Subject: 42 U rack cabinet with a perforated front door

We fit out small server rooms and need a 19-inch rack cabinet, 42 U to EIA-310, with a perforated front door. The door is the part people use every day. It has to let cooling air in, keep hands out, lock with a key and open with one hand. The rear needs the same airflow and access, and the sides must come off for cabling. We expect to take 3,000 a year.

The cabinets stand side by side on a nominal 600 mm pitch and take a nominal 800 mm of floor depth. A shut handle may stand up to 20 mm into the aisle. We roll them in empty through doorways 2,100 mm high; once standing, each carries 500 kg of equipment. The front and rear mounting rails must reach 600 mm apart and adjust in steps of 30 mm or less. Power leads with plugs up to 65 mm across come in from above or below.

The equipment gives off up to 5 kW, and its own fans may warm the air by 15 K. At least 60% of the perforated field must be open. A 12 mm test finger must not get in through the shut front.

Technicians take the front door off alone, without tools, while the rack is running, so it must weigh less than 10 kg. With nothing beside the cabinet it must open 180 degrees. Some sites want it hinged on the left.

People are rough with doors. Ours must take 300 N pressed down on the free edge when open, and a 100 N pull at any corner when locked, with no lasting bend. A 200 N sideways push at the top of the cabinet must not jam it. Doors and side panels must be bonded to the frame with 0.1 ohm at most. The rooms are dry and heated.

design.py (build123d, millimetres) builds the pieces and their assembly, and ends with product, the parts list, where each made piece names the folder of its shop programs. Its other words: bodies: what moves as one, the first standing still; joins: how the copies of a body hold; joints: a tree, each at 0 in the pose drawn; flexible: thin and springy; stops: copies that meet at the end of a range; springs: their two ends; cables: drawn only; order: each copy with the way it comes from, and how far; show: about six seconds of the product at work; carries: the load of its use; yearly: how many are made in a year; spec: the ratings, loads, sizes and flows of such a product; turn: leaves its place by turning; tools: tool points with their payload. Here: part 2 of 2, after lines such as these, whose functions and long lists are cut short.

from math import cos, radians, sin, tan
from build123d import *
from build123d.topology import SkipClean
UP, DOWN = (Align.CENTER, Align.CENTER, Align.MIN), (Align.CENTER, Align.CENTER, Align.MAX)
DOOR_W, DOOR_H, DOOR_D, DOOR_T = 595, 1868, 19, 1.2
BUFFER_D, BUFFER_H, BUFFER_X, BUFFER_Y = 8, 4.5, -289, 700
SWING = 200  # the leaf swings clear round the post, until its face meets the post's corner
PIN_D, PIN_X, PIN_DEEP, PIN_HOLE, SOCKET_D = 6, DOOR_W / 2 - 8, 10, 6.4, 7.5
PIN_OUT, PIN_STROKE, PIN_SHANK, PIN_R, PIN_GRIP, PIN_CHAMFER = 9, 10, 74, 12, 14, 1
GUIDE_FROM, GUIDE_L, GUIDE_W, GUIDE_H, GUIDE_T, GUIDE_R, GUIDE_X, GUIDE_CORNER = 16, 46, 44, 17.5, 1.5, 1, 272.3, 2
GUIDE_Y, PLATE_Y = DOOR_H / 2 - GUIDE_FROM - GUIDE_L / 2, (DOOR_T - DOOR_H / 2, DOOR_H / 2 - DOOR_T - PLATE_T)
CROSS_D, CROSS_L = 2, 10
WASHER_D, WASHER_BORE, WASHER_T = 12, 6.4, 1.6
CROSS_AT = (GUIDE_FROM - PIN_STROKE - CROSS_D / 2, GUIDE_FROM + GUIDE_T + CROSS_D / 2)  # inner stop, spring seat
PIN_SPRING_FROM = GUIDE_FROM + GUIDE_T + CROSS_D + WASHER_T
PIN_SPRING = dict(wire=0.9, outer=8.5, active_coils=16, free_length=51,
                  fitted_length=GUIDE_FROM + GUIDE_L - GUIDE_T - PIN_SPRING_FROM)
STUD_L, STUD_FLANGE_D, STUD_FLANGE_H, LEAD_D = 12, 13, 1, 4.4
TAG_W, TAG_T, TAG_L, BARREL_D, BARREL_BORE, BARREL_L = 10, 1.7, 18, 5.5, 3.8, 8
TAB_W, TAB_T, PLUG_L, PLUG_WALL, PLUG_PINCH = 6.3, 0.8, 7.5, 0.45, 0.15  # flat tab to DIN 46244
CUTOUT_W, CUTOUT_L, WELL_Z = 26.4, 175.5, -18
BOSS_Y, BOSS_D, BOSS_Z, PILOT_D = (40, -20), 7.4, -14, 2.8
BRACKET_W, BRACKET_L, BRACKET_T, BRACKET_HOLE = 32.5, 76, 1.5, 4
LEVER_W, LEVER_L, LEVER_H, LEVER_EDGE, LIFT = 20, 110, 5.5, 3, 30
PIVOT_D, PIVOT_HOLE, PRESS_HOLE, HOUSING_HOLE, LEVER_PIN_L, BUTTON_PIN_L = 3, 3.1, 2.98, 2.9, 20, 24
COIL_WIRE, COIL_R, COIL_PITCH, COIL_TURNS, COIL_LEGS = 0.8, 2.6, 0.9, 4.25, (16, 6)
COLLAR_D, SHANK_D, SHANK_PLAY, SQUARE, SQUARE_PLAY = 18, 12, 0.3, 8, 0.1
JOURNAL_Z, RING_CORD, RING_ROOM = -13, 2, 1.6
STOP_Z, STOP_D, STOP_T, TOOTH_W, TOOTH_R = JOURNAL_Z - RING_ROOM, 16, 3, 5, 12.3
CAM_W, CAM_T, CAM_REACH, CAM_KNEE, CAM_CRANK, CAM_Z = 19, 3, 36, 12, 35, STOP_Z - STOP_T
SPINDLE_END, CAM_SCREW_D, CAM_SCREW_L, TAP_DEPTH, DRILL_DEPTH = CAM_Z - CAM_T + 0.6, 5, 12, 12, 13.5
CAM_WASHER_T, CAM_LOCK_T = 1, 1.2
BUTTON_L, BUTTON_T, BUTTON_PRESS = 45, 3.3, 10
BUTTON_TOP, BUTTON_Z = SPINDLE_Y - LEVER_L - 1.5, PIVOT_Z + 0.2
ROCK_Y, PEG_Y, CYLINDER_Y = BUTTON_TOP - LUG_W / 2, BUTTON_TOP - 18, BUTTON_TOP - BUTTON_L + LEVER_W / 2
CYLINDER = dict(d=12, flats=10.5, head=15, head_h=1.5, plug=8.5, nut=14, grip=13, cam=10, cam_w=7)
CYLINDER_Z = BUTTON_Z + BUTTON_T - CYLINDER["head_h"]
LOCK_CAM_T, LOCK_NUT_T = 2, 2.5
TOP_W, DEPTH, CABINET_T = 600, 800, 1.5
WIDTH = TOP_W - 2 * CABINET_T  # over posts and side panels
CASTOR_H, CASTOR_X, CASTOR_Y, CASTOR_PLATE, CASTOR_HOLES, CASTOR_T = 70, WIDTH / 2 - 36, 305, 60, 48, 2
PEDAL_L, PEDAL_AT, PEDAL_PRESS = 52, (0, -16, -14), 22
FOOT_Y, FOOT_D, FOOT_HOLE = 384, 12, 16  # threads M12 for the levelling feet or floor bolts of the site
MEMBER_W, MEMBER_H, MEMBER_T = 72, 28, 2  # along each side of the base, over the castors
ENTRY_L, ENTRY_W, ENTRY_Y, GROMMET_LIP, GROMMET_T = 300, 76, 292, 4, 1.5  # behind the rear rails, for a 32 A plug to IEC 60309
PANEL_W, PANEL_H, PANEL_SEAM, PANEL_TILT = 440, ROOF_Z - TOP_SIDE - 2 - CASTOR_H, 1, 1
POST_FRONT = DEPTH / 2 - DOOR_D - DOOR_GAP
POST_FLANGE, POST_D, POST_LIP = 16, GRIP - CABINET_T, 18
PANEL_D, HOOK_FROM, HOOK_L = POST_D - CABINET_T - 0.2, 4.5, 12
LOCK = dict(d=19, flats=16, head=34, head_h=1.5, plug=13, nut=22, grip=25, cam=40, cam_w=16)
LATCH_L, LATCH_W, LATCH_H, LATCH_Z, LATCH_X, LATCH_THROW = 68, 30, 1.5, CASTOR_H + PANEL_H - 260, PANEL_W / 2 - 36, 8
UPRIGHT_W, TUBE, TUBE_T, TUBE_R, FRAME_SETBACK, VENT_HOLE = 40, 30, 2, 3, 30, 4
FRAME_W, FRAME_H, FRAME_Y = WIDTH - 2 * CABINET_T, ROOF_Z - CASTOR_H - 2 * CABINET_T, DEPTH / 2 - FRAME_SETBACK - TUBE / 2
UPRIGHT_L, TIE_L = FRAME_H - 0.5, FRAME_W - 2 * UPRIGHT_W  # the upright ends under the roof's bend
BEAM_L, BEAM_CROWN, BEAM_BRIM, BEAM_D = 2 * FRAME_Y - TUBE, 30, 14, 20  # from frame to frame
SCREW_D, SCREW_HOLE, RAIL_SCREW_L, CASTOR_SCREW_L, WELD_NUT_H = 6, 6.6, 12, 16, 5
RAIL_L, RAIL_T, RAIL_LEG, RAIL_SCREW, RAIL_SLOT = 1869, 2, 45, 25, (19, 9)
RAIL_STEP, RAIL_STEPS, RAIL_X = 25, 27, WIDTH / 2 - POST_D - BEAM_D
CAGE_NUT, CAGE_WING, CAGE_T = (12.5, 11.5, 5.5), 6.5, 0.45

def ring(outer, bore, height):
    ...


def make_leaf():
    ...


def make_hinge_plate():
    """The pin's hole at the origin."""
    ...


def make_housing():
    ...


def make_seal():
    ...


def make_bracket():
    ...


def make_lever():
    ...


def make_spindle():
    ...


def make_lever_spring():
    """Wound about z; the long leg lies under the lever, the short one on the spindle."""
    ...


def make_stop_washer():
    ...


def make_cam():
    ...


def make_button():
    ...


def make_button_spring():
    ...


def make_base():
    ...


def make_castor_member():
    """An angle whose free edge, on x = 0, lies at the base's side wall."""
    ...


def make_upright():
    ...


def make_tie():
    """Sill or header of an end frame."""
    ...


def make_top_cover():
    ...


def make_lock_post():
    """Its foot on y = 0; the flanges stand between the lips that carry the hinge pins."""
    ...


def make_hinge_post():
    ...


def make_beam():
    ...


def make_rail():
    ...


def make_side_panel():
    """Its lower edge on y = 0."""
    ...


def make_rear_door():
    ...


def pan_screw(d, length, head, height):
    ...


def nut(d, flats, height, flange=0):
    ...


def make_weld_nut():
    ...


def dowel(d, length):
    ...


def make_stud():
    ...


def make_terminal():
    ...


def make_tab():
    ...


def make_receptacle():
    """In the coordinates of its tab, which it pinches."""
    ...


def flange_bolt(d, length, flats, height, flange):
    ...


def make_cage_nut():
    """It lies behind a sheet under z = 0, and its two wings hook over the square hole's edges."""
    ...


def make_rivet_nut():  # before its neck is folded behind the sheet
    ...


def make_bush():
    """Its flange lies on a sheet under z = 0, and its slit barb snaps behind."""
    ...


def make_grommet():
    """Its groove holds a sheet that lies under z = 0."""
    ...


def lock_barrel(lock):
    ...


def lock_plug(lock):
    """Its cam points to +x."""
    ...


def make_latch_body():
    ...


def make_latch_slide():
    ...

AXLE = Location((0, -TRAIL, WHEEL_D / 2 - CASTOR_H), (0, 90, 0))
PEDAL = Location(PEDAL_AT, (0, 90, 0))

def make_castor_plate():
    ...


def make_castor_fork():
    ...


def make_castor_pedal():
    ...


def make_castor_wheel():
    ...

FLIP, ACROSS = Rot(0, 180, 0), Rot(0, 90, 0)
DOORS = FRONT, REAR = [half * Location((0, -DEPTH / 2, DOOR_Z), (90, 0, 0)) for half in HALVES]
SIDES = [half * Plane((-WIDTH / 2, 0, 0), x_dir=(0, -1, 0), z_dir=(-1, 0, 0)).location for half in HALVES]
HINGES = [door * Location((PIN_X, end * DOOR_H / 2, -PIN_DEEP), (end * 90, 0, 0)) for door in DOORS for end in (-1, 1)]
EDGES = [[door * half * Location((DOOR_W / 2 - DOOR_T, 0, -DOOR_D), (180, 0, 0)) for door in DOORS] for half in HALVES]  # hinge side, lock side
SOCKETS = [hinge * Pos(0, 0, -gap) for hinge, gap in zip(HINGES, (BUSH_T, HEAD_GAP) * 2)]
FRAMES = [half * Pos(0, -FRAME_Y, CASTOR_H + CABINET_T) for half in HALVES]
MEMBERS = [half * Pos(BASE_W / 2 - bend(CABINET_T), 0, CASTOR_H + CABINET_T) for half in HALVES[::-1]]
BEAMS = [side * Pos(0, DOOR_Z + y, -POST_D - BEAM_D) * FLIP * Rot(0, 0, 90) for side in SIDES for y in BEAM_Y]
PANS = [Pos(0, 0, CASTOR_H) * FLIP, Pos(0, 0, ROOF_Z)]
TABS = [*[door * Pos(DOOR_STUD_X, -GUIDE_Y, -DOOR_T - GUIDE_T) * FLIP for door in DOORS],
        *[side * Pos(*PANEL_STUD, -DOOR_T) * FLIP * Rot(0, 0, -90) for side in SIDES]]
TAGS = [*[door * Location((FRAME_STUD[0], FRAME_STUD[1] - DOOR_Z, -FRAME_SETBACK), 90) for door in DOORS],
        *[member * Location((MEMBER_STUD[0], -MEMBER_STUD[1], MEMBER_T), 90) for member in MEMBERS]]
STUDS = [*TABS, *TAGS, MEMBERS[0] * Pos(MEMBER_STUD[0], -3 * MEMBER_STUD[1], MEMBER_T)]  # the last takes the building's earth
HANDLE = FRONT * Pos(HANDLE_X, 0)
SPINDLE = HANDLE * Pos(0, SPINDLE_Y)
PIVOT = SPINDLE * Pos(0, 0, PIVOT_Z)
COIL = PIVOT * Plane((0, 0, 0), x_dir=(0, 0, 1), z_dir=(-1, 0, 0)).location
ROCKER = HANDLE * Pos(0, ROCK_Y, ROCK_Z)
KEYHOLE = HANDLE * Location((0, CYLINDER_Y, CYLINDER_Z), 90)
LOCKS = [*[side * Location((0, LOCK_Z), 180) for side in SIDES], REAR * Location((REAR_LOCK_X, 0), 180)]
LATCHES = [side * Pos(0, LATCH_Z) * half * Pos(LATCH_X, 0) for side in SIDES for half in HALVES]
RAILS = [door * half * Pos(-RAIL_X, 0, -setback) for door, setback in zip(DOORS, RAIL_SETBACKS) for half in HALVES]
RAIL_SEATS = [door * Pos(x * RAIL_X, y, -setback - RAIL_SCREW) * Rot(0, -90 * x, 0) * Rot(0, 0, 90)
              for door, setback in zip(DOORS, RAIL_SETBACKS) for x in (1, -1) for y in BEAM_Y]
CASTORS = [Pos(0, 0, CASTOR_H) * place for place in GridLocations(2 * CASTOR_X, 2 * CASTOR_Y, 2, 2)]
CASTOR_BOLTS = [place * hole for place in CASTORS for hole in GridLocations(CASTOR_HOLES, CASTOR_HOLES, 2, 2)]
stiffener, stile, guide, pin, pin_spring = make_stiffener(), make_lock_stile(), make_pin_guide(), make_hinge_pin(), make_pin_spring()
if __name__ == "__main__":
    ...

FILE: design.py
    washer, cross_pin, buffer = ring(WASHER_D, WASHER_BORE, WASHER_T), dowel(CROSS_D, CROSS_L), Cylinder(BUFFER_D / 2, BUFFER_H, align=DOWN)
    stud, terminal, tab, receptacle = make_stud(), make_terminal(), make_tab(), make_receptacle()
    flange_nut, cage_nut, rivet_nut, bush = nut(SCREW_D, 10, 6, flange=14.2), make_cage_nut(), make_rivet_nut(), make_bush()

    rail_screw, castor_screw = flange_bolt(SCREW_D, RAIL_SCREW_L, 10, 6.6, 14.2), pan_screw(SCREW_D, CASTOR_SCREW_L, 12, 4.6)
    bracket_screw, hinge_plate, member, grommet = pan_screw(3.5, 9.5, 6.6, 2.9), make_hinge_plate(), make_castor_member(), make_grommet()
    lock_post, hinge_post, beam, rail, panel = make_lock_post(), make_hinge_post(), make_beam(), make_rail(), make_side_panel()
    upright, tie, weld_nut = make_upright(), make_tie(), make_weld_nut()
    latch, slide, lock_body, plug = make_latch_body(), make_latch_slide(), lock_barrel(LOCK), lock_plug(LOCK)
    lock_nut = nut(LOCK["d"], LOCK["nut"], LOCK_NUT_T)
    plate, fork, wheel, pedal = make_castor_plate(), make_castor_fork(), make_castor_wheel(), make_castor_pedal()
    assembly = Compound(children=[
        make_leaf().move(FRONT),  # Leaf-1
        *[place * stiffener for place in EDGES[0]],  # Stiffener
        *[place * stile for place in EDGES[1]],  # Lock stile
        *[door * Pos(GUIDE_X, end * GUIDE_Y, -DOOR_T) * guide for door in DOORS for end in (-1, 1)],  # Pin guide
        *[door * Location((PIN_X, y, -PIN_DEEP), (90, 0, 0)) * hinge_plate for door in DOORS for y in PLATE_Y],  # Hinge plate
        *[hinge * Pos(0, 0, -PIN_OUT) * pin for hinge in HINGES],  # Hinge pin
        *[hinge * Pos(0, 0, PIN_SPRING_FROM) * pin_spring for hinge in HINGES],  # Pin spring
        *[hinge * Pos(0, 0, PIN_SPRING_FROM - WASHER_T) * washer for hinge in HINGES],  # Spring seat
        *[hinge * Pos(-CROSS_L / 2, 0, s) * ACROSS * cross_pin for hinge in HINGES for s in CROSS_AT],  # Cross pin
        *[place * bush for place in SOCKETS],  # Pivot bush
        *[door * Pos(BUFFER_X, y, -DOOR_D) * buffer for door in DOORS for y in (-BUFFER_Y, BUFFER_Y)],  # Buffer
        *[place * stud for place in STUDS],  # Earth stud
        *[place * Pos(0, 0, STUD_FLANGE_H) * tab for place in TABS],  # Earth tab
        *[place * Pos(0, 0, STUD_FLANGE_H) * receptacle for place in TABS],  # Earth plug
        *[place * Pos(0, 0, STUD_FLANGE_H) * terminal for place in TAGS],  # Earth terminal
        *[place * Pos(0, 0, STUD_FLANGE_H + t) * flange_nut for place, t in zip(STUDS, [TAB_T] * 4 + [TAG_T] * 4 + [0])],  # Earth nut
        HANDLE * make_seal(),  # Seal-1
        HANDLE * make_housing(),  # Housing-1
        HANDLE * Pos(0, sum(BOSS_Y) / 2, BOSS_Z - BRACKET_T) * FLIP * make_bracket(),  # Bracket-1
        *[HANDLE * Pos(0, y, BOSS_Z - BRACKET_T) * FLIP * bracket_screw for y in BOSS_Y],  # Bracket screw
        PIVOT * make_lever(),  # Lever-1
        PIVOT * make_spindle(),  # Spindle-1
        COIL * make_lever_spring(),  # Lever spring-1
        PIVOT * Pos(-LEVER_PIN_L / 2, 0) * ACROSS * dowel(PIVOT_D, LEVER_PIN_L),  # Lever pin-1
        SPINDLE * Pos(0, 0, JOURNAL_Z - RING_ROOM / 2) * Torus((SHANK_D + RING_CORD) / 2, RING_CORD / 2),  # O-ring-1
        SPINDLE * Pos(0, 0, STOP_Z) * make_stop_washer(),  # Stop washer-1
        SPINDLE * Pos(0, 0, CAM_Z) * make_cam(),  # Cam-1
        SPINDLE * Pos(0, 0, CAM_Z - CAM_T) * FLIP * ring(15, 5.3, CAM_WASHER_T),  # Cam washer-1
        SPINDLE * Pos(0, 0, CAM_Z - CAM_T - CAM_WASHER_T) * FLIP * ring(9.2, 5.1, CAM_LOCK_T),  # Cam lock washer-1
        SPINDLE * Pos(0, 0, CAM_Z - CAM_T - CAM_WASHER_T - CAM_LOCK_T) * FLIP * pan_screw(CAM_SCREW_D, CAM_SCREW_L, 9.5, 3.7),  # Cam screw-1
        HANDLE * make_button(),  # Button-1
        HANDLE * Pos(0, PEG_Y, WELL_Z) * make_button_spring(),  # Button spring-1
        ROCKER * Pos(-BUTTON_PIN_L / 2, 0) * ACROSS * dowel(PIVOT_D, BUTTON_PIN_L),  # Button pin-1
        KEYHOLE * lock_barrel(CYLINDER),  # Cylinder-1
        KEYHOLE * lock_plug(CYLINDER),  # Cylinder plug-1
        KEYHOLE * Pos(0, 0, BUTTON_Z - CYLINDER_Z) * FLIP * nut(CYLINDER["d"], CYLINDER["nut"], LOCK_NUT_T),  # Cylinder nut-1

        PANS[0] * make_base(),  # Base-1
        PANS[1] * make_top_cover(),  # Top cover-1
        *[frame * Pos(x * (FRAME_W - UPRIGHT_W) / 2, 0) * upright for frame in FRAMES for x in (-1, 1)],  # Upright
        *[frame * Pos(-TIE_L / 2, 0, z) * ACROSS * tie for frame in FRAMES for z in (TUBE / 2, FRAME_H - TUBE / 2)],  # Tie
        *[place * FLIP * member for place in MEMBERS],  # Castor member
        *[PANS[0] * place * rivet_nut for place in GridLocations(2 * CASTOR_X, 2 * FOOT_Y, 2, 2)],  # Foot nut
        *[pan * Pos(0, ENTRY_Y) * grommet for pan in PANS],  # Grommet
        *[side * Pos(POST_FRONT, CASTOR_H) * lock_post for side in SIDES],  # Lock post
        *[side * Pos(-POST_FRONT, CASTOR_H) * hinge_post for side in SIDES],  # Hinge post
        *[place * beam for place in BEAMS],  # Beam
        *[place * cage_nut for place in RAIL_SEATS],  # Cage nut
        *[place * rail for place in RAILS],  # Rail
        *[place * Pos(0, 0, RAIL_T) * rail_screw for place in RAIL_SEATS],  # Rail screw
        *[side * Pos(0, CASTOR_H) * panel for side in SIDES],  # Side panel
        make_rear_door().move(REAR),  # Rear door-1
        *[place * latch for place in LATCHES],  # Latch
        *[place * slide for place in LATCHES],  # Latch slide
        *[place * lock_body for place in LOCKS],  # Lock
        *[place * plug for place in LOCKS],  # Lock plug
        *[place * Pos(0, 0, -DOOR_T) * FLIP * lock_nut for place in LOCKS],  # Lock nut
        *[place * plate for place in CASTORS],  # Castor plate
        *[place * fork for place in CASTORS],  # Castor fork
        *[place * wheel for place in CASTORS],  # Castor wheel
        *[place * pedal for place in CASTORS],  # Castor pedal
        *[place * Pos(0, 0, -CASTOR_T) * FLIP * castor_screw for place in CASTOR_BOLTS],  # Castor screw
        *[place * Pos(0, 0, CABINET_T + MEMBER_T) * weld_nut for place in CASTOR_BOLTS],  # Castor nut
    ])


# ---------------------------------------------------------------- product
def copies(name, *numbers):
    return [f"{name}-{n}" for n in numbers]


def point(place, *offset):
    return list((place * Pos(*offset or (0, 0, 0))).position)


def way(place, *direction):
    return list((place * Pos(*direction)).position - place.position)


def joint(name, kind, on, moves, place, axis, reach=None, **more):
    return {"name": name, "type": kind, "on": on, "moves": moves, "at": point(place), "axis": way(place, *axis),
            **({"range": [0, reach]} if reach else {}), **more}


def put(names, place, direction, travel):
    return {"put": names.split(", ") if isinstance(names, str) else names, "from": way(place, *direction), "travel": travel}


def made(name, material, finish, **more):
    return {name: {"folder": name.lower().replace(" ", "_"), "material": material, "finish": finish, **more}}


def thread(male, d, start, end, pitch=1):
    return [{"male": male, "d": d, "pitch": pitch, "from": [0, 0, start], "to": [0, 0, end]}]


def lock_unit(name, lock, finish):
    sold = f"cam lock {lock['d']} x {lock['grip']}, cam {lock['cam']}, quarter turn, 2 keys"
    return {name: {"bought": sold, "material": "zinc die-cast", "finish": finish, "threads": thread(True, lock["d"], 0, 0.2 - lock["grip"])},
            f"{name} plug": {"bought": sold, "material": "zinc die-cast, with a zinc steel cam", "finish": finish},
            f"{name} nut": {"bought": sold, "material": "zinc steel", "finish": "zinc steel", "threads": thread(False, lock["d"], 0, LOCK_NUT_T)}}


OUT, IN, RIGHT, LEFT = (0, 0, 1), (0, 0, -1), (1, 0, 0), (-1, 0, 0)
FLOOR, STEEL, BLACK, GREY = Location(), "steel DC01", "#3c3c3e paint", "#8c8c8c paint"
SHADE = {"inside": "#18181a paint"}
PLATED = {"material": "zinc steel", "finish": "zinc steel"}
CASTOR = "swivel castor with brake, top plate 60 x 60, 50 x 26 nylon, 150 kg rolling, 300 kg standing"
LATCH = "side panel slide latch 68 x 30, snap-in, sprung"
LEAVES, DOOR_BODIES = ("Leaf-1", "Rear door-1"), ("door", "rear door")
POSTS = [[f"Lock post-{n}", f"Hinge post-{n}"] for n in (1, 2)]
UPRIGHTS = [copies("Upright", 1, 4), copies("Upright", 3, 2)]  # behind those posts
UNLOCKED = {"key": 90}
RELEASED = {**UNLOCKED, "press": BUTTON_PRESS}
LIFTED = {**RELEASED, "lift": LIFT}
UNLATCHED = ({**LIFTED, "turn": 90}, {"lock 3": 90})


def welded_on(d):
    """What is welded to door d before it is coated."""
    return [f"Stiffener-{d + 1}", f"Lock stile-{d + 1}", *[copy for name in ("Hinge plate", "Pin guide") for copy in copies(name, 2 * d + 1, 2 * d + 2)]]


def earthed(n):
    return [f"Earth {part}-{n}" for part in ("stud", "tab", "nut", "plug")]


def fitted_to(d):
    pair = 2 * d + 1, 2 * d + 2
    return [LEAVES[d], *welded_on(d), *copies("Buffer", *pair), *copies("Pin spring", *pair), *earthed(d + 1)]


def earth_steps(n):
    return [*[put(copy, TABS[n - 1], OUT, 20) for copy in earthed(n)[:3]], put(f"Earth plug-{n}", TABS[n - 1], RIGHT, 12)]


def lead(body, tab, tag, *bights):
    return {"d": LEAD_D, "finish": "#6aa52a plastic", "through": [
        [body, point(tab, TAG_L + 1 + BARREL_L, 0, STUD_FLANGE_H + BARREL_D / 2), way(tab, *RIGHT)],
        *[["cabinet", point(tag, *bight), way(tag, *heading)] for bight, heading in bights],
        ["cabinet", point(tag, TAG_L, 0, STUD_FLANGE_H + BARREL_D / 2), way(tag, *LEFT)]]}


def lock_steps(name, n, place):
    return [put(f"{name}-{n}", place, OUT, 30), put(f"{name} nut-{n}", place, IN, 30), put(f"{name} plug-{n}", place, IN, 35)]


def door_steps(d):
    return [{"put": [LEAVES[d]]}, put(welded_on(d), DOORS[d], IN, 30), *earth_steps(d + 1),
            put(copies("Buffer", 2 * d + 1, 2 * d + 2), DOORS[d], IN, 10)]


def frame_steps(n):
    return [{"group": f"frame {n}", "steps": [{"put": [f"Upright-{2 * n - 1}"]}, put(copies("Tie", 2 * n - 1, 2 * n), FRAMES[n - 1], RIGHT, 20),
                                              put(f"Upright-{2 * n}", FRAMES[n - 1], RIGHT, 20)]}, put(f"@frame {n}", FLOOR, OUT, 50)]


def member_steps(n):
    return [{"group": f"member {n}", "steps": [{"put": [f"Castor member-{n}"]}, put(copies("Castor nut", *range(8 * n - 7, 8 * n + 1)), FLOOR, OUT, 20)]},
            put(f"@member {n}", FLOOR, OUT, 50)]


def side_steps(n):
    return [put(POSTS[n], SIDES[n], OUT, 50), put(copies("Beam", *range(3 * n + 1, 3 * n + 4)), SIDES[n], IN, 50)]


def hang(d):
    steps = [{"put": [f"@{DOOR_BODIES[d]}"], "path": [way(DOORS[d], POST_FLANGE - 5, 0, 0), way(DOORS[d], 0, 0, 60)]}]  # the cam goes in behind the post
    for n in (2 * d + 1, 2 * d + 2):
        hinge = HINGES[n - 1]
        reach = [way(hinge, -WIDTH / 5, 0, 0), way(DOORS[d], 0, 0, -DEPTH / 2), way(hinge, 0, 0, DOOR_H / 4), way(hinge, WIDTH / 3, 0, 0)]
        steps += [{"put": [f"Spring seat-{n}"], "path": reach}, {"put": [f"Pin spring-{n}"], "path": reach},
                  {"put": [f"Hinge pin-{n}"], "path": [way(hinge, 0, 0, PIN_SHANK - 1), *reach]},
                  {"put": copies("Cross pin", 2 * n - 1, 2 * n), "path": reach}]
    return steps


def panel_steps(n, side):
    steps = [{"group": f"panel {n}", "steps": [{"put": [f"Side panel-{n}"]}, *earth_steps(n + 2), *lock_steps("Lock", n, side)]},
             {"put": [f"@panel {n}"], "turn": {"at": point(side, 0, CASTOR_H), "axis": way(side, *RIGHT), "angle": PANEL_TILT},
              "path": [[0, 0, HOOK_L + 2], way(side, 0, 0, 40)]}]
    for k in (2 * n - 1, 2 * n):
        steps += [{"put": [f"Latch slide-{k}"], "path": [way(LATCHES[k - 1], -LATCH_THROW, 0, 0), way(side, 0, 0, 25)]},
                  put(f"Latch-{k}", side, OUT, 25)]
    return steps


product = {
    "name": "Perforated front door for a 42 U rack cabinet",
    "yearly": 3000,
    "pieces": {
        **made("Leaf", STEEL, BLACK), **made("Stiffener", STEEL, BLACK), **made("Lock stile", STEEL, BLACK),
        **made("Pin guide", STEEL, BLACK), **made("Hinge plate", STEEL, BLACK),
        **made("Hinge pin", "steel C45", "zinc steel"), **made("Pin spring", "spring steel", "zinc steel"),
        **made("Housing", "PA6-GF30", "#303032 plastic"), **made("Seal", "rubber EPDM", "black rubber"), **made("Bracket", STEEL, "zinc steel"),
        **made("Lever", "zinc", "#444446 paint"), **made("Spindle", "zinc", "nickel"), **made("Button", "zinc", "chrome"),
        **made("Lever spring", "spring steel", "zinc steel", flexible=True), **made("Button spring", "spring steel", "zinc steel"),
        **made("Stop washer", STEEL, "zinc steel"), **made("Cam", STEEL, "zinc steel"),
        **made("Base", STEEL, GREY, **SHADE), **made("Top cover", STEEL, GREY, **SHADE),
        **made("Lock post", STEEL, GREY, **SHADE), **made("Hinge post", STEEL, GREY, **SHADE),
        **made("Side panel", STEEL, GREY, **SHADE), **made("Rear door", STEEL, GREY, **SHADE),
        **made("Upright", "mild steel S235", "#18181a paint"), **made("Tie", "mild steel S235", "#18181a paint"),
        **made("Castor member", STEEL, BLACK), **made("Beam", STEEL, BLACK), **made("Rail", STEEL, "#18181a paint"),
        "Spring seat": {"bought": "ISO7089 M6"}, "Buffer": {"bought": "FOOT 8x4.5"},
        "Pivot bush": {"bought": "snap-in flanged bush for a pin 6, hole 7.5, sheet 1.5, nylon", "material": "PA6", "finish": "black plastic"},
        "Cross pin": {"bought": "slotted spring pin ISO 8752 2 x 10", "material": "spring steel", "finish": "blackened steel"},
        "Earth stud": {"bought": "earthing weld stud M6 x 12, contact flange 13, copper plated", "material": "mild steel S235",
                       "finish": "copper", "threads": thread(True, SCREW_D, STUD_FLANGE_H, STUD_L)},
        "Earth terminal": {"bought": "bare ring terminal 6 mm2, M6", "material": "copper, tinned", "finish": "tin"},
        "Earth tab": {"bought": "flat tab 6.3 x 0.8, DIN 46244, for a stud M6", "material": "brass, tinned", "finish": "tin"},
        "Earth plug": {"bought": "push-on receptacle 6.3 x 0.8, 6 mm2", "material": "phosphor bronze, tinned", "finish": "tin", "flexible": True},
        "Earth nut": {"bought": "serrated flange nut M6, class 8, zinc plated, DIN 6923", "material": "steel, class 8",
                      "finish": "zinc steel", "threads": thread(False, SCREW_D, 0, 6)},
        "Castor nut": {"bought": "square weld nut M6, DIN 928", "material": "mild steel S235", "finish": BLACK,
                       "threads": thread(False, SCREW_D, 0, WELD_NUT_H)},
        "Cage nut": {"bought": "cage nut M6 for a square hole 9.5, sheet 0.7 to 1.6", **PLATED,
                     "threads": thread(False, SCREW_D, -CABINET_T, -CABINET_T - CAGE_NUT[2])},
        "Foot nut": {"bought": "blind rivet nut M12, flat head, sheet 1-4, steel", **PLATED, "threads": thread(False, FOOT_D, -11.5, -23, 1.75)},
        "Bracket screw": {"bought": "TAPPING 3.5x9.5"}, "Cam screw": {"bought": "ISO7045 M5x12"},
        "Cam washer": {"bought": "large washer ISO7093 M5, 15 x 1", **PLATED},
        "Cam lock washer": {"bought": "spring lock washer M5, DIN 127 B, 5.1 x 9.2 x 1.2", **PLATED},
        "Lever pin": {"bought": "hardened dowel pin 3 m6 x 20, steel, ISO 8734", "material": "hardened steel, 60 HRC", "finish": "ground steel"},
        "Button pin": {"bought": "ISO2338 3x24"}, "O-ring": {"bought": "ORING 12x2"},
        "Rail screw": {"bought": "serrated hex flange bolt M6 x 12, class 8.8, zinc plated, DIN 6921", "material": "steel, class 8.8",
                       "finish": "zinc steel", "threads": thread(True, SCREW_D, 0, -RAIL_SCREW_L)},  # its teeth earth the rail
        "Castor screw": {"bought": "ISO7045 M6x16"},
        "Grommet": {"bought": "edge grommet for a slot 300 x 76, 1.5 mm panel", "material": "rubber EPDM", "finish": "black rubber"},
        **lock_unit("Cylinder", CYLINDER, "chrome"), **lock_unit("Lock", LOCK, GREY),
        **{part: {"bought": LATCH, "material": "ABS", "finish": "#808080 plastic"} for part in ("Latch", "Latch slide")},
        **{part: {"bought": CASTOR, **PLATED} for part in ("Castor plate", "Castor fork", "Castor pedal")},
        "Castor wheel": {"bought": CASTOR, "material": "PA6", "finish": "#808080 plastic"},
    },
    "bodies": {
        "cabinet": ["Base-1"],
        "door": [*fitted_to(0), "Housing-1", "Seal-1", "Bracket-1", *copies("Bracket screw", 1, 2), "Button spring-1", "Button pin-1", "O-ring-1"],
        "spindle": ["Spindle-1", "Lever pin-1", "Lever spring-1", "Stop washer-1", "Cam-1", "Cam washer-1", "Cam lock washer-1", "Cam screw-1"],
        "lever": ["Lever-1"], "button": ["Button-1", "Cylinder-1", "Cylinder nut-1"], "cylinder plug": ["Cylinder plug-1"],
        "rear door": [*fitted_to(1), "Lock-3", "Lock nut-3"],
        **{f"pin {n}": [f"Hinge pin-{n}", f"Spring seat-{n}", *copies("Cross pin", 2 * n - 1, 2 * n)] for n in range(1, 5)},
        **{f"panel {n}": [f"Side panel-{n}", f"Lock-{n}", f"Lock nut-{n}", *copies("Latch", 2 * n - 1, 2 * n), *earthed(n + 2)]
           for n in (1, 2)},
        **{f"plug {n}": [f"Lock plug-{n}"] for n in (1, 2, 3)},
        **{f"{body} {n}": [f"{part}-{n}"] for n in range(1, 5)
           for body, part in (("slide", "Latch slide"), ("fork", "Castor fork"), ("wheel", "Castor wheel"), ("pedal", "Castor pedal"))},
    },
    "joins": [  # laps by spot welds, the frames' corners by MIG all round, other edges by stitch welds, studs by drawn arc
        *[[copy, LEAVES[d], "weld"] for d in (0, 1) for copy in welded_on(d)],
        *[[f"Buffer-{n + 1}", f"Lock stile-{n // 2 + 1}", "glue"] for n in range(4)],
        *[[f"Cross pin-{n + 1}", f"Hinge pin-{n // 2 + 1}", "press"] for n in range(8)],
        ["Lever pin-1", "Spindle-1", "press"], ["Button pin-1", "Housing-1", "press"],
        *[[post, pan, "weld"] for pair in POSTS for post in pair for pan in ("Base-1", "Top cover-1")],
        *[[f"Tie-{n + 1}", other, "weld"]
          for n in range(4) for other in (*copies("Upright", n // 2 * 2 + 1, n // 2 * 2 + 2), ("Base-1", "Top cover-1")[n % 2])],
        *[[upright, post, "weld"] for n in (0, 1) for upright, post in zip(UPRIGHTS[n], POSTS[n])],
        *[[f"Beam-{n + 1}", other, "weld"] for n in range(6) for other in UPRIGHTS[n // 3] + POSTS[n // 3]],
        *[[f"Castor member-{n + 1}", other, "weld"] for n in (0, 1) for other in ("Base-1", "Tie-1", "Tie-3", *UPRIGHTS[n])],
        *[[f"Castor nut-{n + 1}", f"Castor member-{n // 8 + 1}", "weld"] for n in range(16)],
        *[[f"Earth stud-{n}", on, "weld"] for n, on in enumerate(
            copies("Pin guide", 1, 3) + copies("Side panel", 1, 2) + copies("Upright", 2, 4) + copies("Castor member", 1, 2, 1), 1)],
        *[[f"Earth plug-{n}", f"Earth tab-{n}", "clamp"] for n in range(1, 5)],  # by its sprung rolls; it pulls off by hand
        *[[f"Cage nut-{n + 1}", f"Beam-{(4, 1, 1, 4)[n // 3] + n % 3}", "snap"] for n in range(12)],
        *[[f"Foot nut-{n}", "Base-1", "crimp"] for n in range(1, 5)],
        *[[f"{part}-{n + 1}", ("Base-1", "Top cover-1")[n % 2], "snap"] for part, count in (("Grommet", 2), ("Pivot bush", 4)) for n in range(count)],
        *[[f"Latch-{n + 1}", f"Side panel-{n // 2 + 1}", "snap"] for n in range(4)],
    ],
    "joints": [
        joint("swing", "hinge", "cabinet", "door", HINGES[0], OUT, SWING, after=UNLATCHED[0], holds_by="hand"),
        joint("press", "hinge", "door", "button", ROCKER, RIGHT, BUTTON_PRESS, after=UNLOCKED),
        joint("key", "hinge", "button", "cylinder plug", KEYHOLE, OUT, 90),
        joint("turn", "hinge", "door", "spindle", SPINDLE, OUT, 90, after=LIFTED, holds_by=["O-ring-1", "Stop washer-1"]),
        joint("lift", "hinge", "spindle", "lever", PIVOT, LEFT, LIFT, after=RELEASED, holds_by=["Button-1", "Lever-1"]),
        joint("rear swing", "hinge", "cabinet", "rear door", HINGES[2], OUT, SWING, after=UNLATCHED[1], holds_by="hand"),
        *[joint(f"pin {n + 1}", "slide", DOOR_BODIES[n // 2], f"pin {n + 1}", place, OUT, PIN_STROKE) for n, place in enumerate(HINGES)],
        *[joint(f"panel {n}", "hinge", "cabinet", f"panel {n}", side * Pos(0, CASTOR_H), RIGHT, PANEL_TILT, lifts_off=True,
                after={f"slide {2 * n - 1}": LATCH_THROW, f"slide {2 * n}": LATCH_THROW},
                holds_by=[f"Latch slide-{2 * n}", f"Hinge post-{n}"]) for n, side in enumerate(SIDES, 1)],
        *[joint(f"lock {n}", "hinge", on, f"plug {n}", LOCKS[n - 1], OUT, 90) for n, on in enumerate(("panel 1", "panel 2", "rear door"), 1)],
        *[joint(f"slide {n + 1}", "slide", f"panel {n // 2 + 1}", f"slide {n + 1}", place, LEFT, LATCH_THROW) for n, place in enumerate(LATCHES)],
        *[joint(f"swivel {n}", "hinge", "cabinet", f"fork {n}", place, OUT) for n, place in enumerate(CASTORS, 1)],
        *[joint(f"wheel {n}", "hinge", f"fork {n}", f"wheel {n}", place * AXLE, OUT) for n, place in enumerate(CASTORS, 1)],
        *[joint(f"brake {n}", "hinge", f"fork {n}", f"pedal {n}", place * PEDAL, OUT, PEDAL_PRESS, holds_by=[f"Castor pedal-{n}", f"Castor fork-{n}"])
          for n, place in enumerate(CASTORS, 1)],
    ],
    "stops": [
        {"joint": "swing", "at": SWING, "between": ["Leaf-1", "Hinge post-2"]},
        {"joint": "lift", "at": LIFT, "between": ["Lever-1", "Spindle-1"]},
        *[{"joint": "press", "at": angle, "between": ["Button-1", "Housing-1"]} for angle in (0, BUTTON_PRESS)],
        *[{"joint": "turn", "at": angle, "between": ["Stop washer-1", "Housing-1"]} for angle in (0, 90)],
    ],
    "springs": [
        {"copy": "Lever spring-1", "from": ["spindle", point(PIVOT, 0, COIL_R, -COIL_LEGS[1])], "to": ["lever", point(PIVOT, 0, -COIL_LEGS[0], COIL_R)]},
        {"copy": "Button spring-1", "from": ["door", point(HANDLE, 0, PEG_Y, WELL_Z)], "to": ["button", point(HANDLE, 0, PEG_Y, BUTTON_Z)]},
        *[{"copy": f"Pin spring-{n + 1}", "from": [DOOR_BODIES[n // 2], point(place, 0, 0, PIN_SPRING_FROM + PIN_SPRING["fitted_length"])],
           "to": [f"pin {n + 1}", point(place, 0, 0, PIN_SPRING_FROM)]} for n, place in enumerate(HINGES)],
    ],
    "cables": [  # earth leads, with slack for the whole swing and for lifting a panel off
        *[lead(DOOR_BODIES[n], TABS[n], TAGS[n], ((-55, 39, 18), RIGHT), ((45, 39, 15), RIGHT), ((70, 18, 12), (0, -1, 0))) for n in (0, 1)],
        *[lead(f"panel {n - 1}", TABS[n], TAGS[n], ((235, -5, 30), (1, 1, -1)), ((235, 25, 6), LEFT)) for n in (2, 3)],
    ],

    "order": [
        {"put": ["Base-1"]}, *frame_steps(1), *frame_steps(2), *member_steps(1), *member_steps(2),
        put(copies("Earth stud", 7, 8, 9), FLOOR, OUT, 50), *[put(f"Earth stud-{d + 5}", DOORS[d], OUT, 50) for d in (0, 1)],
        *side_steps(0), *side_steps(1), put("Top cover-1", FLOOR, OUT, 60),
        put(copies("Foot nut", 1, 2, 3, 4), FLOOR, IN, 30), put("Grommet-1", FLOOR, IN, 10), put("Grommet-2", FLOOR, OUT, 10),
        put(copies("Pivot bush", 1, 3), FLOOR, OUT, 10), put(copies("Pivot bush", 2, 4), FLOOR, IN, 10),
        *[put([f"Castor {part}-{n}" for part in ("plate", "fork", "wheel", "pedal")], FLOOR, IN, 20) for n in range(1, 5)],
        put(copies("Castor screw", *range(1, 17)), FLOOR, IN, 18),
        *[{"put": copies("Cage nut", n + 1, n + 2, n + 3), "path": [way(RAIL_SEATS[n], 0, 0, -4), [0, RAIL_STEP, 0], way(RAIL_SEATS[n], 0, 0, -BEAM_D),
                                                                     [0, 0, 2 * BEAM_CROWN], way(RAIL_SEATS[n], 0, 0, 60)]}
          for n in range(0, 12, 3)],
        *[{"put": [f"Rail-{n}"], "path": [way(place, 50, 0, 0), way(place, 0, 0, DEPTH / 4)]} for n, place in enumerate(RAILS, 1)],
        *[put(copies("Rail screw", n + 1, n + 2, n + 3), RAIL_SEATS[n], OUT, 15) for n in range(0, 12, 3)],
        *[put(f"Earth terminal-{n}", place, OUT, 40) for n, place in enumerate(TAGS, 1)],
        *[put(f"Earth nut-{n}", place, OUT, 40) for n, place in enumerate(STUDS[4:], 5)],
        {"group": "lever", "steps": [{"put": ["Spindle-1"]}, put("Lever spring-1", HANDLE, OUT, 15), put("Lever-1", HANDLE, OUT, 20),
                                     put("Lever pin-1", HANDLE, RIGHT, 25)]},
        {"group": "button", "steps": [{"put": ["Button-1"]}, *lock_steps("Cylinder", 1, KEYHOLE)]},
        {"group": "handle", "steps": [
            {"put": ["Housing-1"]}, put("@lever", HANDLE, OUT, 35), put("Button spring-1", HANDLE, OUT, 35), put("@button", HANDLE, OUT, 35),
            put("Button pin-1", HANDLE, RIGHT, 30), put("O-ring-1", HANDLE, IN, 15), put("Stop washer-1", HANDLE, IN, 15),
            put("Seal-1", HANDLE, IN, 30)]},
        {"group": "door", "steps": [
            *door_steps(0), put("@handle", HANDLE, OUT, 30), put("Bracket-1", HANDLE, IN, 25), put(copies("Bracket screw", 1, 2), HANDLE, IN, 15),
            *[put(f"{part}-1", HANDLE, IN, 15) for part in ("Cam", "Cam washer", "Cam lock washer", "Cam screw")]]},
        {"group": "rear door", "steps": [*door_steps(1), *lock_steps("Lock", 3, LOCKS[2])]},
        *hang(0), *hang(1), *panel_steps(1, SIDES[0]), *panel_steps(2, SIDES[1]),
    ],
    "show": [
        {"move": {"key": 90}, "seconds": 0.5}, {"move": {"press": BUTTON_PRESS}, "seconds": 0.3}, {"move": {"lift": LIFT}, "seconds": 0.4},
        {"move": {"press": 0, "turn": 90}, "seconds": 0.7}, {"move": {"swing": 120}, "seconds": 1.6}, {"move": {"swing": 0}, "seconds": 1.4},
        {"move": {"press": BUTTON_PRESS, "turn": 0}, "seconds": 0.6}, {"move": {"lift": 0}, "seconds": 0.3},
        {"move": {"press": 0}, "seconds": 0.2}, {"move": {"key": 0}, "seconds": 0.3},
    ],
    "carries": [{"on": copies("Rail", 1, 2, 3, 4), "newtons": 5000}],
    "spec": {
        "rated_kg": 500,  # standing on its castors
        "mates": [["Rail-1", "rack 19 posts"]],
        # The open door comes off without a tool: its lead is unplugged, the upper pin drawn, the leaf tilted out and lifted off the lower pin
        "swap": {"pull": [0, -1, 0], "grip": "Lever-1", "release": "pin 2", "tools": False},
        "air": {"in": [0, -1, 0], "watts": 5000, "rise": 15},
        "work": [{"drive": "turn", "by": "hand", "out": "turn", "travel": 90}],
        "loads": [{"joint": "turn", "newtons": 80}],
    },
}
